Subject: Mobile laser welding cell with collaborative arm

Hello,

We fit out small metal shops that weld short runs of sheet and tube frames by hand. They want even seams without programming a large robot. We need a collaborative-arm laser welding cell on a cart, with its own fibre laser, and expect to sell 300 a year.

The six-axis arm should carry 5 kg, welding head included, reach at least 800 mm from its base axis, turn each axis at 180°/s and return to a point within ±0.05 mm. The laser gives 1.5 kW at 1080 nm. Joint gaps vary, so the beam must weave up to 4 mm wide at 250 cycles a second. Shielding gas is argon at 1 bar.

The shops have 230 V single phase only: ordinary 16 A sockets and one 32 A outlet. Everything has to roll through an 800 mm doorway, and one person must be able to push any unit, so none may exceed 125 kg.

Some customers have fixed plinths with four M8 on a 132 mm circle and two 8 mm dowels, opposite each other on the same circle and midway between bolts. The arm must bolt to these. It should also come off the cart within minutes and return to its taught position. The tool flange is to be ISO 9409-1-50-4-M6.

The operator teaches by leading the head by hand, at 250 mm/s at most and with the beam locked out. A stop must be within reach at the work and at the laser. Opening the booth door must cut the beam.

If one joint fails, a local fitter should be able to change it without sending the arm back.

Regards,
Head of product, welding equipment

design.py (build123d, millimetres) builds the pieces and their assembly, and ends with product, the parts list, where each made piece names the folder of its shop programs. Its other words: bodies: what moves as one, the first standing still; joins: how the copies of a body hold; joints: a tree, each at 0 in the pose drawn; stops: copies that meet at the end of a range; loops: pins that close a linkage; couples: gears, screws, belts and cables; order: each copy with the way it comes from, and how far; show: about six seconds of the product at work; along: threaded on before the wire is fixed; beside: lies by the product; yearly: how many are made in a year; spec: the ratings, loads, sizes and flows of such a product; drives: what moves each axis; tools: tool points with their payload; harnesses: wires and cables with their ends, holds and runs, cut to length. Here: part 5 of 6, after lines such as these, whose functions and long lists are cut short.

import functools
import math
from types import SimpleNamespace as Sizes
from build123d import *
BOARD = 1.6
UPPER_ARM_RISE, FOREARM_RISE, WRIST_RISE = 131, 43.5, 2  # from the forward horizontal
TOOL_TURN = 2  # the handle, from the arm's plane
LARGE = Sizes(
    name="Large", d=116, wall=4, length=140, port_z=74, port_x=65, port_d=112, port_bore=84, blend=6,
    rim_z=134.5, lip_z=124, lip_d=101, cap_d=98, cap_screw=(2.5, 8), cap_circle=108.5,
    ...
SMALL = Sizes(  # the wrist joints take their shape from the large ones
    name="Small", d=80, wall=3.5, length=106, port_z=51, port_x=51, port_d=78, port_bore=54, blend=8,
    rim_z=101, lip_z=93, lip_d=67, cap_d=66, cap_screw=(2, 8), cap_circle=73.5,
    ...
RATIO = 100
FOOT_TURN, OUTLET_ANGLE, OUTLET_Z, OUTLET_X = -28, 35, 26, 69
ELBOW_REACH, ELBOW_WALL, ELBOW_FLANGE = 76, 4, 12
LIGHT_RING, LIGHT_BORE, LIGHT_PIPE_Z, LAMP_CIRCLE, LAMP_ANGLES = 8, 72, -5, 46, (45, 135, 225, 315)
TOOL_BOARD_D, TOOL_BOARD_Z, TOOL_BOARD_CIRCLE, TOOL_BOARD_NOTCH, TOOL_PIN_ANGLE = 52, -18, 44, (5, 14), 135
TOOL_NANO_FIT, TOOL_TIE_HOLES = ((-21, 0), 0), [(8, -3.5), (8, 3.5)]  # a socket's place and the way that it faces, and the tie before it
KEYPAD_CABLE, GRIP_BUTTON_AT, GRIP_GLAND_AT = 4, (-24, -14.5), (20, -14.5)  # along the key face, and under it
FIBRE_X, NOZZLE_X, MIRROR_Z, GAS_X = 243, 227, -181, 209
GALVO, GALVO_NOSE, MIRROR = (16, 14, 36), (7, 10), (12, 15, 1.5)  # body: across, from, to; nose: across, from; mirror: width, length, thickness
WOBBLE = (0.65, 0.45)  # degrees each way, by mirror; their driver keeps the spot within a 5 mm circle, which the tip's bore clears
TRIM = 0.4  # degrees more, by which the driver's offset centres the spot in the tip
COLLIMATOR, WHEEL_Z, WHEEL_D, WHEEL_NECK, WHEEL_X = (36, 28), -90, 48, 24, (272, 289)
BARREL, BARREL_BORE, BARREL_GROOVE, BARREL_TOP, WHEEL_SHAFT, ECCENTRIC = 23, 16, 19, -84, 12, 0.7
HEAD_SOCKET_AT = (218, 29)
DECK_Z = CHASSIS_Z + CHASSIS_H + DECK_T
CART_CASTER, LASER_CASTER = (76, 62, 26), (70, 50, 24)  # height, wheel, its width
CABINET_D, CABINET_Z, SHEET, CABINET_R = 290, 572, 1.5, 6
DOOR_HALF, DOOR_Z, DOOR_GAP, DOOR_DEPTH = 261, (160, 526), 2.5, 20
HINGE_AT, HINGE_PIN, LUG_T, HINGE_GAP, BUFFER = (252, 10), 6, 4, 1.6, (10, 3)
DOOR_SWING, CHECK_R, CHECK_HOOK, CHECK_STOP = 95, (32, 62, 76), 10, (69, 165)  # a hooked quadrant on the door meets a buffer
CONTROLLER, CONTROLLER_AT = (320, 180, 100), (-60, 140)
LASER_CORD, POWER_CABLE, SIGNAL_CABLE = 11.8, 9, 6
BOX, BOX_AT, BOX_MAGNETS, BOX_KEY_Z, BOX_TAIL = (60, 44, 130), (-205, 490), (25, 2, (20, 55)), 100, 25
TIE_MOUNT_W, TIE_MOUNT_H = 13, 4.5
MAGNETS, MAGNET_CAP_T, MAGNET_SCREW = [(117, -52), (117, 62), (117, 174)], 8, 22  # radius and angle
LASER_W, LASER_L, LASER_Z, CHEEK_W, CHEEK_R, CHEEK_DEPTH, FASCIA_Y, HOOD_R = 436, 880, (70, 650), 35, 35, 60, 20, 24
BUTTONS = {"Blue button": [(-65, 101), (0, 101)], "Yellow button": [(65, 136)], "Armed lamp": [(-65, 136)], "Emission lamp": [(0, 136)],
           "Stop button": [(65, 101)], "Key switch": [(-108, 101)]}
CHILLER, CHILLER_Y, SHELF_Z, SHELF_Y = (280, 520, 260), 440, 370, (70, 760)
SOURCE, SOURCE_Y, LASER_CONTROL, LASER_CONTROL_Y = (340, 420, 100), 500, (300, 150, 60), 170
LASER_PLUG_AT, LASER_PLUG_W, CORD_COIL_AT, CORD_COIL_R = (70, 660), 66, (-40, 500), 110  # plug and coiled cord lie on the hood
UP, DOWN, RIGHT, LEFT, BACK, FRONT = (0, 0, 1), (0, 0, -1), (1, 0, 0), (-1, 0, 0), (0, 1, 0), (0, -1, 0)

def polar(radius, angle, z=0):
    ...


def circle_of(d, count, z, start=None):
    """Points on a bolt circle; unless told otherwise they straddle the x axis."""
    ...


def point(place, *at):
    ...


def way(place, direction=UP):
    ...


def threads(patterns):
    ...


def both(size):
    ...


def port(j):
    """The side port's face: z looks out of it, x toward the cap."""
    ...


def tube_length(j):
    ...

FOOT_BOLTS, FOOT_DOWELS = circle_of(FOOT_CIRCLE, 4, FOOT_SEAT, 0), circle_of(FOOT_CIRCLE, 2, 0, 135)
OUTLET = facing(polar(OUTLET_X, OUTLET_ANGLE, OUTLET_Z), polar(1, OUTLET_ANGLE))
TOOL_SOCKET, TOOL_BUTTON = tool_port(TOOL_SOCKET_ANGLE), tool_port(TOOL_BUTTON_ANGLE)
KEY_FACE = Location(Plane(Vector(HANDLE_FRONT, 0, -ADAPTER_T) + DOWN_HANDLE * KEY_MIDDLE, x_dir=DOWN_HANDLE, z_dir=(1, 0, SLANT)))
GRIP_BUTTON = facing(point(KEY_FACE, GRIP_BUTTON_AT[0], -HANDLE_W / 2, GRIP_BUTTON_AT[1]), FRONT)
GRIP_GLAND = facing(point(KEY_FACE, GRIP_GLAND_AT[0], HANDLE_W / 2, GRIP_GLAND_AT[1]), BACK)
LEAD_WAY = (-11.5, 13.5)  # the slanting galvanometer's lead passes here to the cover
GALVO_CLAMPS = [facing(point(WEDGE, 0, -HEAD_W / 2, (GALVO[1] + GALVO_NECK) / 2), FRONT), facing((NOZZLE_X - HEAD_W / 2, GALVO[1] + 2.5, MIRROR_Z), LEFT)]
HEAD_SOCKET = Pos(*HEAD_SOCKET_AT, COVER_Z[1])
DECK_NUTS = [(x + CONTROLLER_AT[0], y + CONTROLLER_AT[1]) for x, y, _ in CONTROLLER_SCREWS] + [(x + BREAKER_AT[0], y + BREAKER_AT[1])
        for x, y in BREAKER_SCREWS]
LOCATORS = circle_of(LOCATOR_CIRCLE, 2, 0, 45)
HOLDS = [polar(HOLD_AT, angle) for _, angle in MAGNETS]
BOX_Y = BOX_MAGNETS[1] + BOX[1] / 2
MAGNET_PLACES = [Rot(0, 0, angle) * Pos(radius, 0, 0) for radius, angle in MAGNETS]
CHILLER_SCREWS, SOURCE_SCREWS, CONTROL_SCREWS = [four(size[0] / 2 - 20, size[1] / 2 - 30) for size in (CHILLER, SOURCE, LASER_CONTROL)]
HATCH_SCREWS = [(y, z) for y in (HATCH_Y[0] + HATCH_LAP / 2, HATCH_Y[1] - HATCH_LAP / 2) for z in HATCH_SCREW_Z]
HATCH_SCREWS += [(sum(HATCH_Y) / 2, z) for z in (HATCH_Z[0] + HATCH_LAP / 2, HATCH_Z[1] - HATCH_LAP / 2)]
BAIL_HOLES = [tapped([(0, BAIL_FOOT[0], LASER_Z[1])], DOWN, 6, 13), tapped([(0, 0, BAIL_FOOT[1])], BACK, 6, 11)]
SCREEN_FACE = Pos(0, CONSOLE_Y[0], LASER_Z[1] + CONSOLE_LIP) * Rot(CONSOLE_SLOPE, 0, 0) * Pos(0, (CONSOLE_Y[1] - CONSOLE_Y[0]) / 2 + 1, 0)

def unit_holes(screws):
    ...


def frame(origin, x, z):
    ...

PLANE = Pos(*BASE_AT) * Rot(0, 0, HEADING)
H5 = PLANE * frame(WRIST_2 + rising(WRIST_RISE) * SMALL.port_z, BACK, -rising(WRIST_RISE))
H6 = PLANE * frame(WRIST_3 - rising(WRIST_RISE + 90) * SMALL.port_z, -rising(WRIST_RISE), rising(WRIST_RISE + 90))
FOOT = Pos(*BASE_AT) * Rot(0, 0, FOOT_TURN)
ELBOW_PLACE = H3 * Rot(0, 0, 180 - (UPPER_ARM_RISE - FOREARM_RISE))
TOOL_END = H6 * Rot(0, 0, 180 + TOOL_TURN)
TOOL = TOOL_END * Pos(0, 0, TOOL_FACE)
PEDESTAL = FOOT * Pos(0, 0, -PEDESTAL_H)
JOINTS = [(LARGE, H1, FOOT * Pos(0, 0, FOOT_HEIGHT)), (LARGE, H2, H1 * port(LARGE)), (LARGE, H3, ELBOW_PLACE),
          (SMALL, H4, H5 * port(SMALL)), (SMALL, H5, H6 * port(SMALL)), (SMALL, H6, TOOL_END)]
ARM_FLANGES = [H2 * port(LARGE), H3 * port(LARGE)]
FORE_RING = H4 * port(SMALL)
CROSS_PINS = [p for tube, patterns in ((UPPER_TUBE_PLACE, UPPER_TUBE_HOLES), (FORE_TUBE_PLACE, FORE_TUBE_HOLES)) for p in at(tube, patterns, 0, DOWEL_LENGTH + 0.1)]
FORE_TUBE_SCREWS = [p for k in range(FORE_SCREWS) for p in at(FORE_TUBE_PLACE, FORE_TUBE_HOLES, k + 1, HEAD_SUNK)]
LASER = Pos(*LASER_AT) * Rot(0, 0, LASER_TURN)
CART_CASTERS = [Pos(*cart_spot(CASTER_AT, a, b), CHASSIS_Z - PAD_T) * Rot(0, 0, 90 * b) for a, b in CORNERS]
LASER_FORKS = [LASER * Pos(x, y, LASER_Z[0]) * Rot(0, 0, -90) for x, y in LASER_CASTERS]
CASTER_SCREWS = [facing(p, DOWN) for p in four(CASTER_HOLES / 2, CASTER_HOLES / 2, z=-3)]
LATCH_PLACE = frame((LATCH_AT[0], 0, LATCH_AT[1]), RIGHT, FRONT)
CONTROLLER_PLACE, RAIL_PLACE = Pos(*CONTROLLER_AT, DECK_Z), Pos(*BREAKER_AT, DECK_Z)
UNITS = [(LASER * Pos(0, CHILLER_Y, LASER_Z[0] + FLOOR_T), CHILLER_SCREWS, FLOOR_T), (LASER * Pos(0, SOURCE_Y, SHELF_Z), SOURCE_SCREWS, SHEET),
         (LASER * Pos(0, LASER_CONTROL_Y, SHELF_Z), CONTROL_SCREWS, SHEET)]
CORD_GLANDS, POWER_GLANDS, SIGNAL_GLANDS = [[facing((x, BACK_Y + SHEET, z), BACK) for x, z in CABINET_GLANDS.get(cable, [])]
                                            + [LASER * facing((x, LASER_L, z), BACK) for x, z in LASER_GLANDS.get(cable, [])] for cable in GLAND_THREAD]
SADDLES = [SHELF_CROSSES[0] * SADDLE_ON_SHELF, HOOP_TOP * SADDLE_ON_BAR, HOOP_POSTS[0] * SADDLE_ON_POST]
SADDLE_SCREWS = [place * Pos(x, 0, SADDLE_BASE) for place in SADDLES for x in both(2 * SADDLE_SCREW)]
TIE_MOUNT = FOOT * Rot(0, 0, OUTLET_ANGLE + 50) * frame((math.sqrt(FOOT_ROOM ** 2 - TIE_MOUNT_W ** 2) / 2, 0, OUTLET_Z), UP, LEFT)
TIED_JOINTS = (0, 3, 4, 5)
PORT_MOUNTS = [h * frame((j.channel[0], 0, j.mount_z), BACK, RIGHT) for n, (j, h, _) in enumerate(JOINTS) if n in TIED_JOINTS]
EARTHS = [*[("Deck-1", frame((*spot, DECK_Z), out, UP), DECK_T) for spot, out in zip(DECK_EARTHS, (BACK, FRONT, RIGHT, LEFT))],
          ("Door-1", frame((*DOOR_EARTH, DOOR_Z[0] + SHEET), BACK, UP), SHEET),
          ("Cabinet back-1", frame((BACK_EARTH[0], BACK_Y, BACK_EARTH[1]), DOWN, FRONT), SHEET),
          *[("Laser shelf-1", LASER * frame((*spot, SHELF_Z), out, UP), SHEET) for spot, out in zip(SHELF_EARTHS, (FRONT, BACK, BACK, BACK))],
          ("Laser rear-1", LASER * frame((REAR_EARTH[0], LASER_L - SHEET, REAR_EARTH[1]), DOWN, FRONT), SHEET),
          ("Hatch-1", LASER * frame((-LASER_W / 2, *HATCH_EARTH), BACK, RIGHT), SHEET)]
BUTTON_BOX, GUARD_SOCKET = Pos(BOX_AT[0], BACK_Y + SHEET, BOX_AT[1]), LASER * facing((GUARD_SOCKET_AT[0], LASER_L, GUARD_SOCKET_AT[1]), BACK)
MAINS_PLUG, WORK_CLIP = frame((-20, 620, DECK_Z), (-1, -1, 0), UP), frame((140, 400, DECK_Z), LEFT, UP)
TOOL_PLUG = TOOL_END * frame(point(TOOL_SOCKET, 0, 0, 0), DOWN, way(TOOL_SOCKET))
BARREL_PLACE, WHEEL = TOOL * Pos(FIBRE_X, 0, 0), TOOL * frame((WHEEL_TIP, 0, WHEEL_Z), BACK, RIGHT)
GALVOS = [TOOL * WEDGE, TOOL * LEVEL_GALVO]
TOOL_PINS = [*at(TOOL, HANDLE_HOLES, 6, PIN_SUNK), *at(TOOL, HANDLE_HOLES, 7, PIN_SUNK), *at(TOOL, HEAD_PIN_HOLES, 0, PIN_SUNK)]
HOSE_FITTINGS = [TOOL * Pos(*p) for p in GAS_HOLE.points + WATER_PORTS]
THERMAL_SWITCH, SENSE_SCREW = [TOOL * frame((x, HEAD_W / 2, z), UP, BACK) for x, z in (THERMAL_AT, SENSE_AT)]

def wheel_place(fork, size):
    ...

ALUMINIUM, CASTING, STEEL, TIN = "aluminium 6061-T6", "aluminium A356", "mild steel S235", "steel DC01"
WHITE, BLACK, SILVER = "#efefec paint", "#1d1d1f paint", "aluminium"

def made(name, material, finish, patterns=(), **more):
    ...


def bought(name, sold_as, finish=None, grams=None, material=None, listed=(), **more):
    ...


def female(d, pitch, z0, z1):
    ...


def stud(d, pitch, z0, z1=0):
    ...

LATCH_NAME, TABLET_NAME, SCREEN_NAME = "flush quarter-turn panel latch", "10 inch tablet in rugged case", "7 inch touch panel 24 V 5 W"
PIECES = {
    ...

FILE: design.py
    **bought("Tie mount", "self-adhesive cable tie mount 13 x 13", "white plastic", 0.5, "PA6"),
    **bought("Mains plug", "moulded mains plug CEE 7/7, 250 V 16 A", "black plastic", 50, "PVC"),
    **bought("Work clip", "crocodile clip 75 mm, insulated", "red plastic", 25, "PVC"),
    **bought("Laser plug", "mains plug CEE 230 V 32 A, 2 poles and earth, blue", "#4a7fb5 plastic", 220, "PA6"),
    **bought("Tablet case", TABLET_NAME, "black plastic", 700, "ABS"), **bought("Tablet screen", TABLET_NAME, "#4a4350 plastic", 130, "glass"),
    # laser unit
    **made("Laser floor", STEEL, BLACK), **made("Bail plate", STEEL, BLACK),
    **{key: value for name in ("Laser side", "Cheek wall", "Cheek band", "Hood", "Laser front", "Grip tray", "Laser shelf", "Laser rear", "Console",
                               "Console cheek", "Service side", "Hatch", "Duct") for key, value in made(name, TIN, BLACK).items()},
    **made("Bail", ALUMINIUM, BLACK, BAIL_HOLES),
    **bought("Screen case", SCREEN_NAME, "dark grey plastic", 380, "ABS"), **bought("Screen glass", SCREEN_NAME, "#d5d6ee plastic", 40, "glass"),
    **{key: value for name, sold_as, finish in (("Blue button", "push button 22 mm, blue, 24 V", "#4a7fb5 plastic"),
                                                ("Yellow button", "push button 22 mm, yellow, 24 V", "#d9a441 plastic"),
                                                ("Armed lamp", "LED pilot lamp 22 mm, yellow, 24 V 0.5 W", "#d9a441 plastic"),
                                                ("Emission lamp", "flashing LED lamp 22 mm with 80 dB sounder, yellow, 24 V 0.5 W", "#d9a441 plastic"),
                                                ("Stop button", "emergency stop button 22 mm, two break contacts", "#b01830 plastic"),
                                                ("Key switch", "key switch 22 mm, 24 V", "dark grey plastic"))
       for key, value in bought(name, sold_as, finish, 30, "PA6", [stud(22, 1, -14)]).items()},
    **bought("Button nut", "lock nut M22 x 1", "black plastic", 2, "PA6", [female(22, 1, 0, 4)]),
    **bought("Laser caster", "swivel caster 50 mm with brake, 60 kg", "blackened steel", 240, "steel"),
    **bought("Laser wheel", "swivel caster 50 mm with brake, 60 kg", "black plastic", 55, "PA6"),
    **bought("Chiller", "two-circuit water chiller with fan and a flow switch in each return, 230 V 1500 W", "grey paint", 24000, "steel",
             threads(unit_holes(CHILLER_SCREWS))),
    **bought("Laser source", "fibre laser source 1500 W at 1080 nm, 230 V", "grey paint", 17000, "steel", threads(unit_holes(SOURCE_SCREWS))),
    **bought("Laser control", "weld control unit with breakers, safety relay, lamp monitor, mirror drivers, gas valve and 24 V supply, 230 V",
             "light grey paint", 2200, "steel", threads(unit_holes(CONTROL_SCREWS))),
    **bought("Main switch", "lockable main switch, 2-pole, 230 V 40 A", "#b01830 plastic", 180, "PA6"),
    **bought("Bundle gland", "conduit gland M50", "black plastic", 60, "PA6", [stud(50, 1.5, -10)]),
    **bought("Bundle nut", "lock nut M50 x 1.5", "black plastic", 10, "PA6", [female(50, 1.5, 0, 6)]),
}


def copies(name, count=1, start=0):
    return [f"{name}-{k + 1}" for k in range(start, start + count)]


def of(n, *names):
    """The copies of these pieces in joint n, counted from 0 at the base."""
    j = JOINTS[n][0]
    counts = {"output screw": j.out_count, "spline screw": j.spline_count, "tie screw": j.tie_count, "brake screw": 3, "board post": 3, "board screw": 3,
              "cap screw": 4, "plate screw": 2, "bearing inner": 2, "bearing outer": 2}
    return [c for name in names for c in copies(f"{j.name} {name}", counts.get(name, 1), n % 3 * counts.get(name, 1))]


def put(what, direction=None, travel=60, **more):
    return {"put": [what] if isinstance(what, str) else what, **({"from": direction, "travel": travel} if direction else {}), **more}


def group(name, steps, direction=None, travel=60, **more):
    """Built aside, then put in as one."""
    return [{"group": name, "steps": steps}, put(f"@{name}", direction, travel, **more)]


def fitted(name, places, travel=30, start=0):
    """Copies that each come in along their own z."""
    return [put(copy, way(place), travel) for copy, place in zip(copies(name, len(places), start), places)]


def put_in(steps):
    return [c for step in steps for c in (put_in(step["steps"]) if "steps" in step else step["put"]) if not c.startswith("@")]


# ---------------------------------------------------------------- order of assembly
# Screws in arm, handle, head and latch are set with medium threadlocker, plugs and fittings with sealant.
# Encoder rings and rear bearings are held by a retainer that lets go when warmed.
def port_mount(n):
    return [f"Tie mount-{TIED_JOINTS.index(n) + 2}"] if n in TIED_JOINTS else []


def joint_steps(n):
    """A joint is built, set and tested on the bench, with its output screws captive in the gear. It goes on its link, or comes off, in one piece:
    with only the cap off and the brake released, the housing is turned so that the key finds one screw after the other."""
    j, housing, _ = JOINTS[n]
    up, down, name, (inner, outer) = way(housing), way(housing, DOWN), f"J{n + 1}", (of(n, "bearing inner"), of(n, "bearing outer"))
    plate = [put(of(n, "output plate")), put(of(n, "seam seal"), up, 15), put(of(n, "cable tube"), up, 15)]
    shield = [put(of(n, "front shield")), put(of(n, "lip seal"), down, 15), put(f"Shield dowel-{n + 1}", up, 15)]
    rotor = [put(of(n, "motor shaft")), put(of(n, "rotor"), up, j.length), put([inner[1], outer[1]], up, 40), put([inner[0], outer[0]], down, 40),
             *group(f"{name} shield", shield, down, 40), put(of(n, "wave generator"), down, 20)]
    case = [put(of(n, "housing")), put(of(n, "stator"), up, j.length), *[put(c, way(housing, RIGHT), 30) for c in port_mount(n)]]
    module = [*plate, put(of(n, "flexspline", "outer race", "inner race", "circular spline"), up, j.length), put(of(n, "plate screw"), down, 20),
              put(of(n, "output screw"), up, j.length), *group(f"{name} rotor", rotor, up, j.length), put(of(n, "spline screw"), up, j.length),
              *group(f"{name} housing", case, up, j.length),
              put(of(n, "wave washer"), up), put(of(n, "rear shield"), up), put(of(n, "tie screw"), up, j.length),
              put(of(n, "brake", "brake disc"), up), put(of(n, "brake screw"), up),
              put(of(n, "motor encoder"), up, 30), put(of(n, "output encoder"), up, 30), put(of(n, "board post"), up), put(of(n, "drive board"), up, 30),
              put(of(n, "board screw"), up, 30)]
    return [put(f"Output dowel-{n + 1}", up, 15), *group(name, module, up, 15)]


def cap_steps(n):
    up = way(JOINTS[n][1])
    return [put(of(n, piece), up, 15) for piece in ("cap", "cap ring", "cap screw")]


def tool_way(direction):
    return way(TOOL, direction)


KEY_WAY, TUBE_WAY = way(TOOL * KEY_FACE), way(ARM_FLANGES[0])
TOOL_BODY_STEPS = [put("Tool body-1"), *[put(f"Light pipe-{k + 1}", path=[way(TOOL_END, polar(-12, angle)), way(TOOL_END, (0, 0, 20))])
                                         for k, angle in enumerate(LAMP_ANGLES)],
                   put("Light ring-1", tool_way(UP), 15), put("Signal socket-1", way(TOOL_END * TOOL_SOCKET), 15),
                   put("Tool button-1", way(TOOL_END * TOOL_BUTTON), 15), put("Tool flange dowel-1", tool_way(DOWN), 15)]
TOOL_FLANGE_STEPS = [*group("tool flange", [put("Tool flange-1"), put(copies("Tool board post", 2), tool_way(UP), 15), put("Tool board-1", tool_way(UP), 15),
                                            put(copies("Tool board screw", 2), tool_way(UP), 15)], tool_way(DOWN), 40),
                     put(copies("Tool flange screw", 4), tool_way(DOWN), 25)]
HANDLE_STEPS = [
    *group("handle", [put("Handle-1"), put("Grip button-1", tool_way(FRONT), 15), put("Grip gland-1", tool_way(BACK), 15),
                      *group("keys", [put("Key board-1"), put("Display-1", KEY_WAY, 15)], KEY_WAY, 30), put(copies("Key board screw", 4), KEY_WAY, 25),
                      *group("key plate", [put("Key plate-1"), put("Key mat-1", way(TOOL * KEY_FACE, DOWN), 15)], KEY_WAY, 15),
                      put(copies("Key plate screw", 4), KEY_WAY, 15),
                      *fitted("Tool dowel", TOOL_PINS[:4], 15),
                      put("Adapter-1", tool_way(UP), 15), put(copies("Handle screw", 2), tool_way(UP), 25), put("Adapter dowel-1", tool_way(UP), 15),
                      put("Head mount-1", tool_way(RIGHT), 15), put(copies("Mount screw", 2), tool_way(RIGHT), 50)], tool_way(DOWN), 15),
    put(copies("Adapter screw", 4), tool_way(DOWN), 25), put("Keypad plug-1", way(TOOL_PLUG), 20)]
BARREL_STEPS = [put("Lens barrel-1"), put("Collimator-1", tool_way(DOWN), 20)]
WHEEL_STEPS = [put("Focus wheel-1"), put("Eccentric pin-1", tool_way(LEFT), 15), put("Wheel disc-1", tool_way(RIGHT), 15), put("Wheel screw-1", tool_way(RIGHT), 15)]
COLLIMATOR_STEPS = [put("Collimator block-1"), *group("barrel", BARREL_STEPS, tool_way(DOWN), 30), put("Wheel ring-1", tool_way(RIGHT), 15),
                    *group("focus wheel", WHEEL_STEPS, tool_way(RIGHT), 20), put("Keeper pin-1", tool_way(DOWN), 25)]
FOCUS_STEPS = [put("Focus block-1"), put(["Lens ring-1", "Gas ring-1", *copies("Focus dowel", 2)], tool_way(UP), 15), put("Focus lens-1", tool_way(UP), 15),
               put(copies("Focus dowel", 2, 2), tool_way(DOWN), 15)]
DRAWER_STEPS = [put("Window drawer-1"), put("Drawer gasket-1", tool_way(LEFT), 40), put("Window-1", tool_way(DOWN), 15), put("Window seal-1", tool_way(DOWN), 15)]
HEAD_STEPS = [
    *group("head", [put("Head body-1"), put(copies("Tool dowel", 2, 4), tool_way(BACK), 15), put("Water plug-1", tool_way(FRONT), 15),
                    *[put([f"Galvanometer-{k + 1}", f"Mirror-{k + 1}"], way(place), 70) for k, place in enumerate(GALVOS)],
                    *fitted("Galvanometer screw", [TOOL * p for p in GALVO_CLAMPS], 40), put("Thermal switch-1", tool_way(BACK), 15),
                    put(copies("Terminal screw", 2), tool_way(BACK), 15), put("Wedge lid-1", way(GALVOS[0]), 15), put(copies("Lid screw", 4), way(GALVOS[0]), 15),
                    *group("cover", [put("Head cover-1"), put("Head socket-1", tool_way(UP), 15)], tool_way(BACK), 30),
                    put(copies("Cover screw", 4), tool_way(BACK), 30),
                    *group("collimator", COLLIMATOR_STEPS, tool_way(UP), 50), put(copies("Collimator screw", 4), tool_way(UP), 40),
                    put("Fibre socket-1", tool_way(UP), 15), put(copies("Hose fitting", len(HOSE_FITTINGS)), tool_way(UP), 15),
                    *group("focus", FOCUS_STEPS, tool_way(DOWN), 15),
                    *group("holder", [put("Nozzle holder-1"), put("Gas plug-1", tool_way(LEFT), 15), put("Gas ring-2", tool_way(UP), 15)], tool_way(DOWN), 15),
                    put(copies("Nozzle screw", 4), tool_way(DOWN), 80), *group("drawer", DRAWER_STEPS, tool_way(RIGHT), 50),
                    put("Drawer screw-1", tool_way(RIGHT), 15), put("Nozzle tube-1", tool_way(DOWN), 15), put("Nozzle tip-1", tool_way(DOWN), 15)],
           tool_way(FRONT), 90),
    put(copies("Head thumb screw", 2), tool_way(BACK), 35)]
BUNDLE_STEPS = [
    put("Fibre plug-1", tool_way(UP), 45), put("Head plug-1", tool_way(UP), 20),
    *group("stay", [put("Conduit stay-1"), put("Conduit clamp-1", tool_way(BACK), 15), put(copies("Clamp screw", 2), tool_way(FRONT), 35),
                    put("Cuff-1", tool_way(BACK), 15)], tool_way(UP), 190),
    put(copies("Stay screw", 2), tool_way(FRONT), 35)]
FOREARM_STEPS = [put("Flange dowel-3", way(FORE_RING), 15), put("Forearm ring-1", way(FORE_RING), 15),
                 put(copies("Forearm screw", SMALL.out_count), way(FORE_RING), 35),
                 *group("forearm", [put("Forearm tube-1"), put("Elbow-1", way(FORE_RING), 40), *fitted("Cross pin", CROSS_PINS[2:], 15, 2)], way(FORE_RING), 30),
                 *fitted("Forearm tube screw", FORE_TUBE_SCREWS, 15)]


def band_aside(k):
    """The band is pushed up the tube while its flange is pinned and screwed on."""
    return {f"Band-{k + 1}": tuple(Vector(way(ARM_FLANGES[k])) * 200)}


def flange_screws(k):
    return put(copies("Arm flange screw", LARGE.out_count, k * LARGE.out_count), way(ARM_FLANGES[k]), 20, aside=band_aside(k))


UPPER_ARM_STEPS = [put("Flange dowel-1", TUBE_WAY, 15),
                   *group("upper arm tube", [put("Upper arm tube-1"),
                                             *[put(f"{name}-{k + 1}", way(place, DOWN), 50) for name in ("Band", "Arm flange")
                                               for k, place in enumerate(ARM_FLANGES)],
                                             *[put(f"Cross pin-{k + 1}", way(CROSS_PINS[k]), 25, aside=band_aside(k)) for k in (0, 1)]], TUBE_WAY, 15),
                   flange_screws(0)]
ARM_STEPS = [put("Foot-1"), put("Tie mount-1", path=[way(TIE_MOUNT, (0, 0, 15)), (0, 0, -50)]), put("Base socket-1", way(FOOT * OUTLET), 20), *joint_steps(0),
             *joint_steps(1), *UPPER_ARM_STEPS,
             *group("elbow and wrist", [*TOOL_BODY_STEPS, *joint_steps(5), *joint_steps(4), *joint_steps(3), *FOREARM_STEPS, *joint_steps(2),
                                        put("Flange dowel-2", way(ARM_FLANGES[1]), 15)], TUBE_WAY, 15),
             flange_screws(1), *TOOL_FLANGE_STEPS, *[step for n in range(6) for step in cap_steps(n)]]
PEDESTAL_STEPS = [put("Pedestal-1"), put(copies("Magnet", len(MAGNETS)), DOWN, 40),
                  *[put([f"Magnet cap-{k + 1}", f"Magnet knob-{k + 1}"], UP) for k in range(len(MAGNETS))],
                  put(copies("Magnet screw", 4 * len(MAGNETS)), UP), put(copies("Foot dowel", 2), UP, 30)]


def caster_steps(name, forks, start):
    return [*[put([f"{name} caster-{k}", f"{name} wheel-{k}"], DOWN, 20) for k in range(1, 5)],
            *[put(f"Caster screw-{start + 4 * k + n + 1}", path=[(0, 0, -12), way(fork, (0, 3 * screw.position.Y, 0))]) for k, fork in enumerate(forks)
              for n, screw in enumerate(CASTER_SCREWS)]]


def gland_steps(name, places, start=0):
    return [put(copies(name, len(places), start), way(places[0]), 20), put(copies(f"{name} nut", len(places), start), way(places[0], DOWN), 15)]


def stud_step(start, count=1):
    """Earth studs are pressed in from the sheet's far side."""
    return put(copies("Earth stud", count, start), way(EARTHS[start][1], DOWN), 15)


def earth_steps(start, count=1):
    return [put(copies(name, count, start), way(EARTHS[start][1]), 15) for name in ("Earth lock washer", "Earth nut")]


POSTS = copies("Front post", 2) + copies("Rear post", 2)
DOOR_STEPS = [put("Door-1"), put("Door check-1", BACK, 40), stud_step(4), *earth_steps(4), put(["Latch case-1", "Latch handle-1"], FRONT), put(copies("Latch screw", 2), BACK, 15)]
CART_STEPS = [
    put("Chassis side-1"), put(copies("Chassis end", 2) + copies("Chassis cross", 2), RIGHT), put("Chassis side-2", RIGHT),
    put(copies("Wheel pad", 4), DOWN, 20),
    *group("deck", [put("Deck-1"), put(copies("Deck nut", len(DECK_NUTS)), DOWN, 15), stud_step(0, 4)], UP),
    put(copies("Hoop post", 2) + copies("Rack post", 2) + POSTS, UP), put("Rack rail-1", RIGHT), put("Hoop bar-1", UP),
    *group("shelf", [put("Shelf side-1"), put(["Shelf front-1", *copies("Shelf cross", 2)], RIGHT), put("Shelf side-2", RIGHT)], UP),
    put(copies("Frame cap", 4), UP, 20), put(copies("Door stop", 2), RIGHT, 20), put(copies("Hinge lug", 2), LEFT, 20), put("Check arm-1", UP),
    put("Cabinet shell-1", FRONT, CABINET_D + 10), put("Side panel-1", RIGHT, 30), put("Side panel-2", LEFT, 30),
    put(copies("Back nut", 6), BACK, 15), put(copies("Door buffer", 2), FRONT, 15), put("Hinge washer-1", UP, 15),
    *caster_steps("Cart", CART_CASTERS, 0),
    *[step for k in range(1, 5) for step in group(f"leveller {k}", [put([f"Leveller-{k}", f"Leveller sole-{k}"]), put(f"Leveller nut-{k}", UP, 40)], DOWN, 30)],
    *group("door", DOOR_STEPS, FRONT, 100, turn={"at": (*HINGE_AT, DOOR_Z[0]), "axis": UP, "angle": 90}),
    put("Hinge pin-1", DOWN, 15), put("Hinge pin-2", UP, 15), put("Check pin-1", UP, 30), put("Check buffer-1", DOWN, 15),
    put("Latch cam-1", BACK, 15), put("Cam screw-1", BACK, 15),
    put(["Controller-1", "Rail-1"], UP), put(copies("Deck screw", 6), UP, 15), *earth_steps(0, 4), put("Breaker-1", UP),
    *group("top plate", [put("Top plate-1"), put(copies("Locating pin", len(LOCATORS)), UP, 30), put(copies("Locating nut", len(LOCATORS)), DOWN, 20)], UP),
    put(copies("Top screw", 4), UP, 25),
    *group("push bar", [put("Push bar-1"), *[step for k, side in enumerate((LEFT, RIGHT))
                                             for step in (put(f"Bar bracket-{k + 1}", side),
                                                     *[put(copies(name, 2, 2 * k), side) for name in ("Bar washer", "Bar screw")])]], UP),
    put(copies("Bracket screw", 4), DOWN), *fitted("Tie saddle", SADDLES), *fitted("Saddle screw", SADDLE_SCREWS)]


def laser_way(direction):
    return way(LASER, direction)


LASER_SIDES, HATCH_COUNT = ["Service side-1", "Laser side-1"], len(HATCH_SCREWS)
BUTTON_COPIES = [c for name, places in BUTTONS.items() for c in copies(name, len(places))]
LASER_STEPS = [
    put("Laser floor-1"), put(copies("Floor nut", 16), UP, 15), put("Laser front-1", laser_way(FRONT)), put("Hood-1", UP),
    *group("console", [put("Console-1"), put(copies("Screen nut", 4), way(LASER * SCREEN_FACE, DOWN), 15)], UP), put(copies("Console cheek", 2), UP),
    *group("laser shelf", [put("Laser shelf-1"), stud_step(6, 4), *earth_steps(6, 4)], laser_way(BACK), LASER_L),
    *[step for k, (out, inward, fittings) in enumerate(((LEFT, RIGHT, copies("Hatch nut", HATCH_COUNT)), (RIGHT, LEFT, ["Grip tray-2"])), 1) for step in group(
        f"laser side {k}", [put(LASER_SIDES[k - 1]), put(fittings, laser_way(inward)), put(f"Cheek band-{k}", laser_way(inward)),
                            put(copies("Bail plate", 2, 2 * k - 2), laser_way(inward)), put(f"Cheek wall-{k}", laser_way(inward))], laser_way(out))],
    *caster_steps("Laser", LASER_FORKS, 16), put(copies("Bail", 2), laser_way((0, -1, 1))),
    *[put(f"Bail screw-{k + 1}", path=[laser_way((0, 100, 0) if k % 2 else (0, 0, -50)), laser_way((-LASER_W, 0, 0))]) for k in range(4)],
    put(BUTTON_COPIES, UP), put(copies("Button nut", len(BUTTON_COPIES)), DOWN, 45),
    put(["Screen case-1", "Screen glass-1"], way(LASER * SCREEN_FACE), 25), put(copies("Screen screw", 4), way(LASER * SCREEN_FACE), 15),
    put("Laser source-1", path=[(0, 0, 20), laser_way((0, LASER_L, 0))]), put("Laser control-1", path=[(0, 0, 85), laser_way((-LASER_W, 0, 0))]),
    put(copies("Unit screw", 8, 4), DOWN, 20),
    put("Chiller-1", laser_way(BACK), LASER_L), put(copies("Unit screw", 4), DOWN, 20)]
CLOSING_STEPS = [
    *group("cabinet back", [put("Cabinet back-1"), stud_step(5), *earth_steps(5), *gland_steps("Power gland", POWER_GLANDS),
                            *gland_steps("Signal gland", SIGNAL_GLANDS[:2])], BACK), put(copies("Back screw", 6), BACK, 15),
    put(["Button box-1", "Box stop button-1", "Mode key-1", *copies("Box magnet", 2)], BACK),
    put("Base plug-1", way(FOOT * OUTLET), 15), put(["Mains plug-1", "Work clip-1", "Laser plug-1"], UP),
    *group("laser rear", [put("Laser rear-1"), put(copies("Rear nut", 3), laser_way(RIGHT), 15), put(copies("Rear nut", 3, 3), laser_way(LEFT), 15),
                          put(["Duct-1", *copies("Switch nut", 2)], laser_way(FRONT), 15), stud_step(10), *earth_steps(10),
                          put("Main switch-1", laser_way(BACK), 70), put(copies("Switch screw", 2), laser_way(BACK), 15),
                          *gland_steps("Cord gland", CORD_GLANDS), *gland_steps("Signal gland", SIGNAL_GLANDS[2:], 2),
                          put("Guard socket-1", laser_way(BACK), 20), put("Guard socket nut-1", laser_way(FRONT), 15),
                          put("Bundle gland-1", laser_way(BACK), 20), put("Bundle nut-1", laser_way(FRONT), 20)], laser_way(BACK), 200),
    put(copies("Rear screw", 3), laser_way(LEFT), 15), put(copies("Rear screw", 3, 3), laser_way(RIGHT), 15), *BUNDLE_STEPS,
    *group("hatch", [put("Hatch-1"), put("Grip tray-1", laser_way(RIGHT), 15), stud_step(11), *earth_steps(11)], laser_way(LEFT), 30),
    put(copies("Hatch screw", HATCH_COUNT), laser_way(LEFT), 15)]
ORDER = [*CART_STEPS, *group("pedestal", PEDESTAL_STEPS, UP), put(copies("Pedestal screw", len(HOLDS)), UP), *group("arm", ARM_STEPS, UP, 20),
         *[put(f"Foot bolt-{k + 1}", path=[(0, 0, 35), way(FOOT, (x / 4, y / 4, 0)), (0, 0, 25)]) for k, (x, y, _) in enumerate(FOOT_BOLTS)],
         put(["Tablet case-1", "Tablet screen-1"], UP), *HANDLE_STEPS, *HEAD_STEPS,
         *group("laser unit", LASER_STEPS, LEFT, 200), *CLOSING_STEPS]


# ---------------------------------------------------------------- what moves, and what holds
def output_side(n):
    return [f"Output dowel-{n + 1}", *of(n, "output plate", "cable tube", "outer race", "flexspline", "seam seal", "plate screw", "output screw", "output encoder")]


def rotor_side(n):
    return of(n, "motor shaft", "rotor", "wave generator", "bearing inner", "brake disc", "motor encoder")


def housing_side(n):
    return [c for c in put_in(joint_steps(n) + cap_steps(n)) if c not in output_side(n) + rotor_side(n)]


def joint_joins(n, link):
    shaft, tube, (inner, outer) = of(n, "motor shaft")[0], of(n, "cable tube")[0], (of(n, "bearing inner"), of(n, "bearing outer"))
    return [[f"Output dowel-{n + 1}", link, "press"], [tube, *of(n, "output plate"), "press"], [*of(n, "output encoder"), tube, "glue"],
            *joined("glue", *of(n, "housing", "stator"), *port_mount(n)),
            [f"Shield dowel-{n + 1}", *of(n, "front shield"), "press"], [*of(n, "lip seal", "front shield"), "press"],
            [outer[0], *of(n, "front shield"), "press"], [outer[1], *of(n, "rear shield"), "glue"],
            *[[race, shaft, "press"] for race in inner + of(n, "wave generator")],
            *[[piece, shaft, "glue"] for piece in of(n, "rotor", "motor encoder")]]


def joined(how, piece, *others):
    return [[piece, other, how] for other in others]


AXES = ["base", "shoulder", "elbow", "wrist 1", "wrist 2", "tool"]
LINKS = ["cart", "shoulder link", "upper arm", "forearm", "wrist link 1", "wrist link 2", "tool end"]
MIRRORS, WHEELS = copies("Mirror", 2), copies("Cart wheel", 4) + copies("Laser wheel", 4)

BODIES = {
    "cart": ["Deck-1"], "shoulder link": housing_side(0) + output_side(1),
    "upper arm": housing_side(1) + put_in(UPPER_ARM_STEPS + [flange_screws(1)]) + ["Flange dowel-2"] + housing_side(2),
    "forearm": output_side(2) + put_in(FOREARM_STEPS) + housing_side(3), "wrist link 1": output_side(3) + housing_side(4),
    "wrist link 2": output_side(4) + housing_side(5),
    "tool end": output_side(5) + [c for c in put_in(TOOL_BODY_STEPS + TOOL_FLANGE_STEPS + HANDLE_STEPS + HEAD_STEPS + BUNDLE_STEPS)
                                  if c not in MIRRORS + put_in(BARREL_STEPS + WHEEL_STEPS)],
    "barrel": put_in(BARREL_STEPS), "focus wheel": put_in(WHEEL_STEPS),
    **{f"{name} rotor": rotor_side(n) for n, name in enumerate(AXES)}, **{c.lower(): [c] for c in MIRRORS + WHEELS + copies("Magnet knob", len(MAGNETS))},
    "door": [c for c in put_in(DOOR_STEPS) if c != "Latch handle-1"], "latch": ["Latch handle-1", "Latch cam-1", "Cam screw-1"]}
JOINS = [
    *[join for n, link in enumerate(["Foot-1", "Large housing-1", "Elbow-1", "Small housing-2", "Small housing-3", "Tool body-1"])
      for join in joint_joins(n, link)],
    ["Flange dowel-1", "Large housing-2", "press"], ["Flange dowel-2", "Large housing-3", "press"], ["Flange dowel-3", "Small housing-1", "press"],
    *joined("glue", "Upper arm tube-1", *copies("Arm flange", 2)), ["Forearm tube-1", "Elbow-1", "glue"],
    *[[pin, spigot, "press"] for pin, spigot in zip(copies("Cross pin", 3), (*copies("Arm flange", 2), "Elbow-1"))],
    ["Light ring-1", "Tool body-1", "glue"], ["Tool flange dowel-1", "Tool body-1", "press"],
    *joined("press", "Handle-1", *copies("Tool dowel", 4)), *joined("press", "Head body-1", *copies("Tool dowel", 2, 4)),
    *joined("press", "Focus block-1", *copies("Focus dowel", 4)), ["Collimator-1", "Lens barrel-1", "glue"], ["Eccentric pin-1", "Focus wheel-1", "press"],
    ["Keeper pin-1", "Collimator block-1", "press"], ["Window seal-1", "Window drawer-1", "press"],
    *joined("glue", "Tool body-1", *copies("Light pipe", 4)), ["Adapter dowel-1", "Adapter-1", "press"], ["Display-1", "Key board-1", "solder"],
    *joined("press", "Pedestal-1", *copies("Foot dowel", 2)), *joined("magnet", "Top plate-1", *copies("Magnet", len(MAGNETS))),
    *joined("press", "Top plate-1", *copies("Locating pin", len(LOCATORS))), ["Tablet case-1", "Top plate-1", "rests"],
    ["Mains plug-1", "Deck-1", "rests"], ["Work clip-1", "Deck-1", "rests"], ["Laser plug-1", "Hood-1", "rests"], ["Cuff-1", "Conduit stay-1", "glue"],
    *joined("magnet", "Cabinet back-1", *copies("Box magnet", 2)),
    ["Tie mount-1", "Foot-1", "glue"], ["Breaker-1", "Rail-1", "snap"],
    *[join for side in copies("Chassis side", 2) for join in joined("weld", side, *copies("Chassis end", 2), *copies("Chassis cross", 2), "Deck-1")],
    *[[f"Wheel pad-{k + 1}", f"Chassis side-{k % 2 + 1}", "weld"] for k in range(4)],
    *joined("weld", "Deck-1", *copies("Chassis end", 2), *copies("Chassis cross", 2), *copies("Hoop post", 2), *copies("Rack post", 2), *POSTS,
            "Cabinet shell-1"),
    *joined("weld", "Hoop bar-1", *copies("Hoop post", 2), *copies("Shelf side", 2)), *joined("weld", "Rack rail-1", *copies("Rack post", 2)),
    *joined("weld", "Shelf side-2", *copies("Rack post", 2)),
    *[join for side in copies("Shelf side", 2) for join in joined("weld", side, "Shelf front-1", *copies("Shelf cross", 2))],
    *[[cap, post, "weld"] for cap, post in zip(copies("Frame cap", 4), POSTS)], *joined("weld", "Front post-1", *copies("Door stop", 2)),
    *joined("weld", "Front post-2", *copies("Hinge lug", 2), "Check arm-1"), ["Door check-1", "Door-1", "weld"],
    *joined("press", "Check pin-1", "Check arm-1", "Check buffer-1"),
    *[join for k in (1, 2) for join in joined("weld", f"Side panel-{k}", f"Front post-{3 - k}", f"Rear post-{3 - k}")],
    *[[f"Hinge pin-{k}", f"Hinge lug-{k}", "press"] for k in (1, 2)],
    *joined("weld", "Laser front-1", "Laser floor-1", "Hood-1", *copies("Cheek wall", 2)),
    *[join for k, side in enumerate(LASER_SIDES, 1) for join in joined("weld", side, "Laser floor-1", "Laser shelf-1", f"Cheek band-{k}")
      + joined("weld", f"Cheek band-{k}", f"Cheek wall-{k}", "Hood-1")],
    ["Grip tray-1", "Hatch-1", "weld"], ["Grip tray-2", "Laser side-1", "weld"], ["Duct-1", "Laser rear-1", "weld"],
    *[join for cheek in copies("Console cheek", 2) for join in joined("weld", cheek, "Console-1", "Hood-1")],
    *[join for k, plate in enumerate(copies("Bail plate", 4)) for join in joined("weld", plate, f"Cheek band-{k // 2 + 1}", LASER_SIDES[k // 2])],
    *[join for sheet, name, count in (("Laser rear-1", "Rear nut", 6), ("Deck-1", "Deck nut", 6), ("Laser floor-1", "Floor nut", 16),
                                      ("Console-1", "Screen nut", 4), ("Service side-1", "Hatch nut", HATCH_COUNT), ("Laser rear-1", "Switch nut", 2))
      for join in joined("press", sheet, *copies(name, count))],
    *[[f"Earth stud-{k + 1}", sheet, "press"] for k, (sheet, _, _) in enumerate(EARTHS)],
    *[[f"Back nut-{k + 1}", POSTS[2 + k // 3], "stake"] for k in range(6)],
    *[[f"Door buffer-{k}", f"Door stop-{k}", "glue"] for k in (1, 2)], ["Screen glass-1", "Screen case-1", "glue"]]

LIFT, ELBOW_BEND, WRIST_BEND = way(PLANE, FRONT), FOREARM_RISE - UPPER_ARM_RISE, WRIST_RISE - FOREARM_RISE
LIMITS = [(UP, 175, 0), (LIFT, 175, UPPER_ARM_RISE - 90), (LIFT, 160, ELBOW_BEND), (LIFT, 175, WRIST_BEND), (way(H5, DOWN), 175, 90), (way(H6), 175, TOOL_TURN)]


def hinge(name, on, moves, place, axis=None, **more):
    return {"name": name, "type": "hinge", "on": on, "moves": moves, "at": point(place, 0, 0, 0), "axis": axis or way(place), **more}


def rotor_link(n):
    """The link that a joint's housing belongs to: the moving one at base and shoulder, the carrying one beyond."""
    return LINKS[n + (n < 2)]


HINGES = [
    *[hinge(name, LINKS[n], LINKS[n + 1], JOINTS[n][1], axis, range=[-limit - pose, limit - pose])
      for n, (name, (axis, limit, pose)) in enumerate(zip(AXES, LIMITS))],
    *[hinge(f"{name} motor", rotor_link(n), f"{name} rotor", JOINTS[n][1], LIMITS[n][0]) for n, name in enumerate(AXES)],
    *[hinge(f"wobble {k + 1}", "tool end", c.lower(), place, range=both(2 * (WOBBLE[k] + TRIM))) for k, (c, place) in enumerate(zip(MIRRORS, GALVOS))],
    hinge("focus wheel", "tool end", "focus wheel", WHEEL, holds_by=["Wheel ring-1", "Focus wheel-1"]),
    {**hinge("focus", "tool end", "barrel", BARREL_PLACE * Pos(0, 0, WHEEL_Z), range=both(2 * ECCENTRIC)), "type": "slide"},
    hinge("door", "cart", "door", Pos(*HINGE_AT, DOOR_Z[0]), range=[0, DOOR_SWING], after={"latch": 90}),
    hinge("latch", "door", "latch", LATCH_PLACE, range=[0, 90], holds_by=["Latch handle-1", "Latch case-1"]),
    *[hinge(f"magnet {k + 1}", "cart", f"magnet knob-{k + 1}", PEDESTAL * place, range=[0, 180], holds_by=[f"Magnet knob-{k + 1}", f"Magnet cap-{k + 1}"])
      for k, place in enumerate(MAGNET_PLACES)],
    *[hinge(f"caster {k + 1}", "cart", c.lower(), wheel_place(fork, CART_CASTER if k < 4 else LASER_CASTER))
      for k, (c, fork) in enumerate(zip(WHEELS, CART_CASTERS + LASER_FORKS))]]
TORQUE = {"Large": (87, 150), "Small": (10, 28)}  # rated: the gear's, which the motor gives at 70% efficiency; peak: the controller's limit
DRIVES = [*[{"joint": name, "by": of(n, "stator", "rotor"), **dict(zip(("rated", "peak"), TORQUE[JOINTS[n][0].name])), "speed": 180, "brake": True}
            for n, name in enumerate(AXES)],
          *[{"joint": f"wobble {k}", "by": [f"Galvanometer-{k}", f"Mirror-{k}"], "rated": 0.01, "peak": 0.03, "speed": 2400} for k in (1, 2)]]
COUPLES = [{"follows": f"{name} motor", "drive": name, "ratio": RATIO if n < 2 else -RATIO, "between": of(n, "wave generator", "flexspline"), "unit": True}
           for n, name in enumerate(AXES)]


# ---------------------------------------------------------------- wiring
# 230 V 10 A   mains plug, breaker, controller. Cord, controller, door and back each have their own earth stud in the deck.
# 48 V 9 A     controller, arm cable, base socket, then from drive board to drive board, with the twisted CAN pair beside it. The controller's safety relay
#              cuts this rail; its electronic fuse passes 30 A for a second and 9 A without end, which AWG18 on VH contacts bears as far as the elbow.
#              Each drive board feeds its motor (J3: 8 A large, 2 A small) and its brake (J4), and reads both encoder rings with chips on its underside.
# 48 V 5 A     elbow board's fuse and J5, the three wrist boards and the tool board, on Nano-Fit contacts of 6 A. At rated torque and full speed a wrist
#              joint gives 31 W and draws 1.1 A with its brake.
# 24 V 0.5 A   tool board J2, wrist socket, key board J1, with RS-485 beside it. The drag button is on the tool board's J3, the grip button on the key board's J2.
# 230 V 27 A   32 A plug, laser unit's cord, main switch, weld control with a 25 A breaker for the source (20 A) and a 10 A one for the chiller (which has the fan).
#              Cord, control, rear and hatch each have their own earth stud in the shelf.
# 15 V 2 A     mirror drivers in the weld control, process bundle, head socket, two galvanometers, each with coil, angle detector and the detector's supply.
# 24 V 1 A     weld control, touch panel, key switch, three buttons and two lamps.
# Stops        the stop buttons of the button box and of the laser unit have two break contacts, one for each channel of the controller's safety module.
#              Either cuts the 48 V, and opens the two SAFE contacts that go by the interlock cable to the weld control's relay.
# Teaching     with the box's key at teach, SAFE stays open and the arm keeps its supply: it moves at 250 mm/s at most, while grip or drag button is held.
# Beam         the weld control's relay arms the source only with SAFE, its own key, both contacts of the guard, the head's thermal switch and both of
#              the chiller's flow switches shut. An open guard cuts the beam alone; the controller learns of it by GUARD and pauses its program.
# Warning      a contact of that relay lights the armed lamp and, by the guard socket, a lamp at the guard's door, two seconds before the source can fire.
#              The emission lamp flashes and sounds with ENABLE. The lamps' current is watched, and a dead lamp drops the relay.
# Touch        clip, work, nozzle, the insulated head and its terminal screw make a loop that only finds the work, with the beam off, and goes to the
#              controller as TOUCH. It is no interlock: the arm welds with the focus on the work and the tip's rim 2.7 clear of it.
def led(place, *points):
    return [point(place, *p) for p in points]


def end(on, by, place, at=(0, 0, 0), out=UP, row=RIGHT, **more):
    return {"on": on, "by": by, "at": point(place, *at), "out": way(place, out), "row": way(place, row), **more}


def plug(board, ref):
    return {"board": board, "ref": ref, "fitted_in_place": True}


def grip(by, place, z, **more):
    return {"by": by, "at": point(place, 0, 0, z), "along": way(place), **more}


def tie(to, place, across):
    return {"tie": to, "at": point(place, 0, 0, across / 2 + 0.2), "along": way(place, BACK)}


def lead(name, after, a, b, via, wires=(), cable=None, holds=None, cover=None):
    """A harness from end a to end b; wires: net, size and amps from pin 1 on."""
    return {"name": name, "after": after, "ends": {"a": a, "b": b}, "holds": holds or {},
            "runs": [{"via": ["a", *via, "b"], **({"cover": cover} if cover else {})}],
            "wires": [[net, f"a.{k}", f"b.{k}", size, amps] for k, (net, size, amps) in enumerate(wires, 1)],
            "cables": [{**cable, "from": "a", "to": "b"}] if cable else []}


def cable(kind, d, *cores):
    return {"kind": kind, "d": d, **({"cores": [[net, str(k), str(k), colour, amps] for k, (net, colour, amps) in enumerate(cores, 1)]} if cores else {})}


def bus(size, amps, rail="+48V"):
    """Thin, fine-stranded wires. They lie loose in each cable tube and are tied at both its ends, so that no twist reaches a crimp."""
    return [(rail, f"{size} red PTFE flex", amps), ("GND", f"{size} black PTFE flex", amps), ("CANH", "AWG22 yellow PTFE flex", 0.05),
            ("CANL", "AWG22 green PTFE flex", 0.05)]


def drive(n):
    return of(n, "drive board")[0]


def board_tie(board, place, pair, across):
    """A tie through two holes of a board."""
    a, b = map(Vector, pair)
    return tie(board, place * frame((a + b) / 2 + Vector(UP) * BOARD, b - a, UP), across)


def drive_tie(n, after, first=0):
    j, housing, _ = JOINTS[n]
    return {**board_tie(drive(n), housing * Pos(0, 0, j.board_z), j.tie_holes[first:first + 2], 3.6 if j is LARGE else 2.8), "after": after}


def down_shaft(n):
    """From a board's tie, down its cable tube; in the wrist it first makes a loop under the cap."""
    j, housing, _ = JOINTS[n]
    loop = [(x, y, j.board_z + z) for x, y, z in ((-5, 15, 6), (1, 12, 11), (1.5, 3, 10))] if j is SMALL else []
    return led(housing, *loop, (0, 0, tube_length(j) - 6), (0, 0, j.port_z), (0, 0, 2))


def to_channel(n):
    """From a board's J2, through its notch into the cored channel."""
    j, housing, _ = JOINTS[n]
    return led(housing, (j.channel[0] + 1, 0, j.board_z), (j.channel[0] + 4, 0, j.brake_z[1] + 2))


def to_port(n):
    j, housing, _ = JOINTS[n]
    wall = (j.shield_d / 2 + j.d / 2 + 2) / 2
    return to_channel(n) + led(housing, (wall - 1, 0, j.brake_z[0] + 2), (wall, 0, j.seat_z[1]), (j.port_x - 6, 0, j.port_z + 1))


def twisting_bus(name, n, socket, turns_in, way_on, lengths, wires):
    """It is plugged into J2 of joint n and tied in its port while that is open; its tail is threaded through the next joint as this goes on."""
    mount, far = PORT_MOUNTS[TIED_JOINTS.index(n)], {**plug(drive(turns_in), socket), "after": f"@J{turns_in + 1}"}
    return lead(name, of(n, "board screw")[0], plug(drive(n), "J2"), far,
                [lengths[0], *to_channel(n), "port", lengths[1], *way_on, *down_shaft(turns_in)[::-1], "board", lengths[2]], wires,
                holds={"port": tie(port_mount(n)[0], mount * Pos(0, 0, TIE_MOUNT_H), 3.6), "board": drive_tie(turns_in, far["after"], socket == "J5")})


def joint_leads(n):
    j, housing, _ = JOINTS[n]
    (radius, angle), large, after, top = j.lead_at, j is LARGE, of(n, "board screw")[0], j.board_z + BOARD
    size, amps, length, over = ("AWG18", 8, 63, [(-32, 24, top + 4)]) if large else ("AWG24", 2, 75, [(-14, 14, top + 12), (-20, -2, top + 13.5)])
    motor = end(of(n, "stator")[0], "lead", housing, polar(radius, angle, j.stator_z[1]), row=polar(1, angle + 90), pitch=1.5)
    brake = end(of(n, "brake")[0], "lead", housing, polar(j.brake_d / 2, angle - 20, j.brake_z[1] - 5), polar(1, angle - 20), UP, pitch=1.2)
    return [lead(f"Motor {n + 1}", after, motor, plug(drive(n), "J3"),
                 [length, *led(housing, polar(radius + 1, angle, j.brake_z[1]), polar(radius + 3, angle, j.board_z), *over)],
                 [(phase, f"{size} {colour} PTFE", amps) for phase, colour in zip("UVW", ("yellow", "blue", "white"))]),
            lead(f"Brake {n + 1}", after, brake, plug(drive(n), "J4"),
                 [55, *led(housing, polar(j.brake_d / 2 + 5, angle - 8, j.brake_z[1] + 3), polar(j.brake_d / 2 + 5, angle - 2, top + 2),
                           polar(j.brake_d / 2 + 3, angle + (-12 if large else 14), top + 12))],
                 [("+48V", "AWG24 red PTFE", 0.17), ("BRAKE", "AWG24 black PTFE", 0.17)])]


WRIST_READY, WRIST_AMPS = "Arm flange screw-13", 3.6
BUS_LEADS = [
    lead("Bus 1", "@J1", end("Base socket-1", "solder", FOOT * OUTLET, (0, 0, -10), DOWN, pitch=2.6), plug(drive(0), "J1"),
         [49, "wall", 228, *led(FOOT, polar(8, OUTLET_ANGLE + 110, OUTLET_Z + 20)), *down_shaft(0)[::-1], "board", 11], bus("AWG18", 9),
         holds={"wall": tie("Tie mount-1", TIE_MOUNT * Pos(0, 0, TIE_MOUNT_H), 3.6), "board": drive_tie(0, "@J1")}),
    twisting_bus("Bus 2", 0, "J1", 1, led(JOINTS[1][1], (0, 12, -12)), (75, 185, 11), bus("AWG18", 7)),
    lead("Bus 3", WRIST_READY, plug(drive(1), "J2"), plug(drive(2), "J2"), [450, *to_port(1), *to_port(2)[::-1]], bus("AWG18", 5.5), cover="twisted"),
    twisting_bus("Bus 4", 3, "J5", 2, led(FORE_RING, (0, 0, -4), (0, 0, 40)) + led(ELBOW_PLACE, (ELBOW_REACH, 0, -LARGE.port_x), (15, 0, -45)), (45, 550, 16),
                 bus("AWG20", WRIST_AMPS, "+48V>+48V_WRIST")),
    *[twisting_bus(f"Bus {n + 1}", n, "J1", n - 1, led(JOINTS[n][1] * port(SMALL), (-10, 10, -14), (-14, -4, -12), (-4, -4, -8)), (43, 180, 21),
                   bus("AWG22", amps)) for n, amps in ((4, 2.5), (5, 1.4))],
    lead("Bus 7", "Tool board screw-1", {**plug(drive(5), "J1"), "after": "@tool flange"}, plug("Tool board-1", "J1"),
         [21, "board", 170, *down_shaft(5), *led(TOOL_END, (5, 6, -6), (16, 11, -8), (21, 3, -11)), "tool", 13], bus("AWG22", 0.3),
         holds={"board": drive_tie(5, "@tool flange"),
                "tool": board_tie("Tool board-1", TOOL_END * Pos(0, 0, TOOL_BOARD_Z), TOOL_TIE_HOLES, 2.8)})]

KEYPAD_NETS = [("+24V", "brown", 0.1), ("GND", "white", 0.1), ("A", "green", 0.02), ("B", "yellow", 0.02)]
TOOL_LEADS = [
    lead("Wrist socket", WRIST_READY, end("Signal socket-1", "solder", TOOL_END * TOOL_SOCKET, (0, 0, -7), DOWN, pitch=1.5), plug("Tool board-1", "J2"),
         [50, *led(TOOL_END, (6, -18, -28))],
         [(net, f"AWG26 {colour} silicone", amps) for net, colour, amps in KEYPAD_NETS]),
    lead("Drag button", WRIST_READY, end("Tool button-1", "solder", TOOL_END * TOOL_BUTTON, (0, 0, -8), DOWN, pitch=3), plug("Tool board-1", "J3"),
         [55, *led(TOOL_END, (4, 12, -32))],
         [("BUTTON", "AWG26 blue silicone", 0.01), ("GND", "AWG26 black silicone", 0.01)]),
    lead("Grip button", "Grip gland-1", end("Grip button-1", "solder", TOOL * GRIP_BUTTON, (0, 0, -8), DOWN, pitch=3), plug("Key board-1", "J2"),
         [48, *led(TOOL * KEY_FACE, (-26, -2, -17), (-17, 4, -17), (-16, -6, -13))],
         [("GRIP", "AWG26 blue silicone", 0.01), ("GND", "AWG26 black silicone", 0.01)]),
    {"name": "Keypad", "after": "Grip gland-1",
     "ends": {"plug": end("Signal socket-1", "M12 8", TOOL_PLUG, (16, 0, 21), RIGHT, BACK, drawn="Keypad plug-1"), "board": plug("Key board-1", "J1"),
              "jacket": {"by": "strip", "at": point(TOOL * GRIP_GLAND, 0, 0, -8), "along": way(TOOL * GRIP_GLAND, DOWN), "body": "tool end"}},
     "holds": {"gland": grip("Grip gland-1", TOOL * GRIP_GLAND, 6)},
     "runs": [["plug", 205, *led(TOOL, (40, -38, -35), (36, -15, -54), (38, 18, -60), (58, 48, -72), (82, 54, -86)), "gland", 14, "jacket"],
              ["jacket", 50, *led(TOOL * KEY_FACE, (21, 0, -16), (12, -6, -16)), "board"]],
     "cables": [{**cable("4x0.14 cable", KEYPAD_CABLE, *KEYPAD_NETS), "from": "plug", "to": "jacket"}],
     "wires": [[net, f"jacket.{k}", f"board.{k}", f"AWG26 {colour}", amps] for k, (net, colour, amps) in enumerate(KEYPAD_NETS, 1)]}]

GALVO_PINS = [("COIL_A", 1), ("COIL_B", 1), ("ANGLE_A", 0.01), ("ANGLE_B", 0.01), ("DETECTOR", 0.05), ("RETURN", 0.05)]
MIRROR_NETS = [(f"{net}{k}", colour, amps) for k, colours in enumerate((("white", "brown", "green", "yellow", "black", "violet"),
                                                                        ("grey", "pink", "blue", "red", "orange", "white-green")), 1)
               for (net, amps), colour in zip(GALVO_PINS, colours)]
HEAD_NETS = [*MIRROR_NETS, ("THERMAL_A", "brown-green", 0.02), ("THERMAL_B", "white-yellow", 0.02), ("NOZZLE", "yellow-brown", 0.05)]
HEAD_PINS = [*[f"g{k}.{n + 1}" for k in (1, 2) for n in range(len(GALVO_PINS))], "thermal.1", "thermal.2", "nozzle.1"]
HEAD_LEADS = [{
    "name": "Mirrors", "after": "Terminal screw-2",
    "ends": {"socket": end("Head socket-1", "solder", TOOL * HEAD_SOCKET, (0, 0, -7), DOWN, fitted_in_place=True,
                           pins={str(k + 1): point(TOOL * HEAD_SOCKET, *p) for k, p in enumerate(circle_of(7, 11, -7) + circle_of(3, 4, -7))}),
             "g1": end("Galvanometer-1", "JST GH 6", GALVOS[0], (0, 0, GALVO[2]), fitted_in_place=True),
             "g2": end("Galvanometer-2", "JST GH 6", TOOL, (NOZZLE_X, HEAD_SOCKET_AT[1], MIRROR_Z + GALVO[0] / 2)),
             "thermal": end("Thermal switch-1", "lead", THERMAL_SWITCH, (14, 0, 2), RIGHT, BACK, pitch=2),
             "nozzle": end("Terminal screw-2", "ring M3", SENSE_SCREW, (0, 0, 0), RIGHT, UP)},
    "holds": {"fork": {"at": point(TOOL, *HEAD_SOCKET_AT, -130), "along": tool_way(UP)}},
    "runs": [["socket", 23, "fork"], ["fork", 45, "g2"], ["fork", 38, "thermal"], ["fork", 30, "nozzle"],
             ["fork", 120, *led(GALVOS[0], (LEAD_WAY[0] - 6, 28, 10), (LEAD_WAY[0], 18, 6), (*LEAD_WAY, 14), (*LEAD_WAY, 41), (-6, 7, 49)), "g1"]],
    "wires": [[net, f"socket.{k}", pin, f"AWG26 {colour} PTFE", amps] for k, ((net, colour, amps), pin) in enumerate(zip(HEAD_NETS, HEAD_PINS), 1)]}]

# The long leads are threaded through their glands once both backs are on, and get their inner ends after that, through the door and the open hatch.
OPEN, LASER_SHUT = "@laser unit", "@laser rear"
CONTROL_TOP, SOURCE_TOP, CHILLER_TOP = UNITS[2][0] * Pos(0, 0, LASER_CONTROL[2]), UNITS[1][0] * Pos(0, 0, SOURCE[2]), UNITS[0][0] * Pos(0, 0, CHILLER[2])


def on_controller(by, x, y, **more):
    return end("Controller-1", by, CONTROLLER_PLACE, (x, y, CONTROLLER[2]), keyed="by label", **more)


def on_control(by, x, y, **more):
    return end("Laser control-1", by, CONTROL_TOP, (x, y, 0), keyed="by label", **more)


def earth(k):
    return end(f"Earth stud-{k + 1}", "ring M4", EARTHS[k][1], (0, 0, 0.5), RIGHT, UP)


def strap(name, after, a, b, via, size):
    return lead(name, after, a, b, via, [("PE", f"{size} mm2 green-yellow flex", 0)])


def mains(amps):
    return [("L", "brown", amps), ("N", "blue", amps), ("PE", "green-yellow", 0)]


def two_channels(name):
    return [f"{name}_{channel}{side}" for channel in (1, 2) for side in "AB"]


def signals(*nets):
    colours = ("white", "brown", "green", "yellow", "grey", "pink", "blue", "red", "black", "violet", "orange", "white-green", "brown-green", "white-yellow")
    return [(net, colour, 0.05) for net, colour in zip(nets, colours)]


SOURCE_SIGNALS = [*two_channels("SAFE"), "ENABLE", "POWER", "FAULT", "COMMON"]
BOX_COIL = Pos(BOX_AT[0], 385, DECK_Z + 4)  # the button box's spare lead lies here
CORD_COIL = LASER * Pos(*CORD_COIL_AT, LASER_Z[1] + LASER_CORD / 2 + 0.6)  # and the laser unit's cord here
CART_LEADS = [
    lead("Arm cable", "Base plug-1", end("Base socket-1", "M17 4", FOOT * OUTLET, (0, 0, 34), drawn="Base plug-1"), on_controller("M17 4", 130, 0, fitted_in_place=True),
         [630, (110, 192, 628), (150, 225, 592), (205, 245, 578), (265, 270, 578), (310, 310, 570), (300, 365, 520), (250, 385, 440), (205, 355, 402), "gland",
          310, (180, 200, 395), (100, 150, 360)],
         cable=cable("2x1.5 + 2x0.5 screened robot cable", POWER_CABLE, ("+48V", "red 1.5 mm2", 9), ("GND", "black 1.5 mm2", 9), ("CANH", "yellow 0.5 mm2", 0.05),
                     ("CANL", "green 0.5 mm2", 0.05)),
         holds={"gland": grip("Power gland-1", POWER_GLANDS[0], 8)}),
    {"name": "Mains", "after": "Mains plug-1",
     "ends": {"plug": end("Mains plug-1", "mould", MAINS_PLUG, (0, 0, 15), LEFT, BACK), "jacket": {"by": "strip", "at": (170, 245, 260), "along": FRONT},
              "breaker": end("Breaker-1", "ferrule", RAIL_PLACE, (0, 41, 30), BACK, pitch=18), "earth": {**earth(0), "fitted_in_place": True}},
     "holds": {"gland": grip("Power gland-2", POWER_GLANDS[1], 8)},
     "runs": [["plug", 2450, (60, 715, 130), (150, 735, 127), (240, 755, 127), (290, 810, 127), (270, 900, 140), (215, 1000, 165), (165, 985, 165),
               (205, 870, 145), (262, 800, 137), (296, 850, 137), (245, 990, 150),
               (205, 1020, 175), (165, 960, 165), (120, 890, 150), (175, 865, 155), (266, 950, 137), (325, 1025, 150), (290, 1020, 140), (225, 930, 142),
               (145, 875, 130), (104, 765, 138), (128, 690, 138), (125, 560, 128), (165, 390, 190), "gland", 52, "jacket"],
              {"via": ["jacket", 150, "breaker"], "cover": "sleeve"}, ["jacket", 185, "earth"]],
     "cables": [{**cable("3x1.5 rubber cable", POWER_CABLE, *mains(7)), "from": "plug", "to": "jacket"}],
     "wires": [[net, f"jacket.{k}", to, f"1.5 mm2 {colour}", amps]
               for k, ((net, colour, amps), to) in enumerate(zip(mains(7), ("breaker.1", "breaker.2", "earth.1")), 1)]},
    {"name": "Controller supply", "after": "Breaker-1",
     "ends": {"inlet": end("Controller-1", "pluggable 5.08 3", CONTROLLER_PLACE, (CONTROLLER[0] / 2, -60, 70), RIGHT, BACK),
              "breaker": end("Breaker-1", "ferrule", RAIL_PLACE, (0, -41, 30), FRONT, pitch=18),
              "earth": earth(1)},
     "runs": [{"via": ["inlet", 115, (160, 58, 185), "breaker"], "cover": "sleeve"}, ["inlet", 175, (190, 60, 190), (225, 48, 150), "earth"]],
     "wires": [[net, f"inlet.{k}", to, f"1.5 mm2 {colour}", amps]
               for k, ((net, colour, amps), to) in enumerate(zip(mains(7), ("breaker.1", "breaker.2", "earth.1")), 1)]},
    strap("Door earth", "Breaker-1", earth(2), earth(4), [135, (200, 60, 150)], 1.5), strap("Back earth", OPEN, earth(3), earth(5), [210, (50, 235, 140)], 1.5),
    lead("Button box", "Button box-1", end("Button box-1", "lead", BUTTON_BOX, (0, BOX_Y, -BOX_TAIL), DOWN), on_controller("M12 8", -90, -40, fitted_in_place=True),
         [2400, (-215, 320, 260), *led(BOX_COIL, *[polar(70, 180 - 60 * k, 1.2 * k) for k in range(29)]), (-150, 370, 185), "gland", 330, (-150, 250, 225),
          (-150, 215, 310), (-150, 140, 345)],
         cable=cable("8x0.14 screened cable", SIGNAL_CABLE, *signals(*two_channels("BOX_STOP"), *two_channels("TEACH"))),
         holds={"gland": grip("Signal gland-2", SIGNAL_GLANDS[1], 6)}),
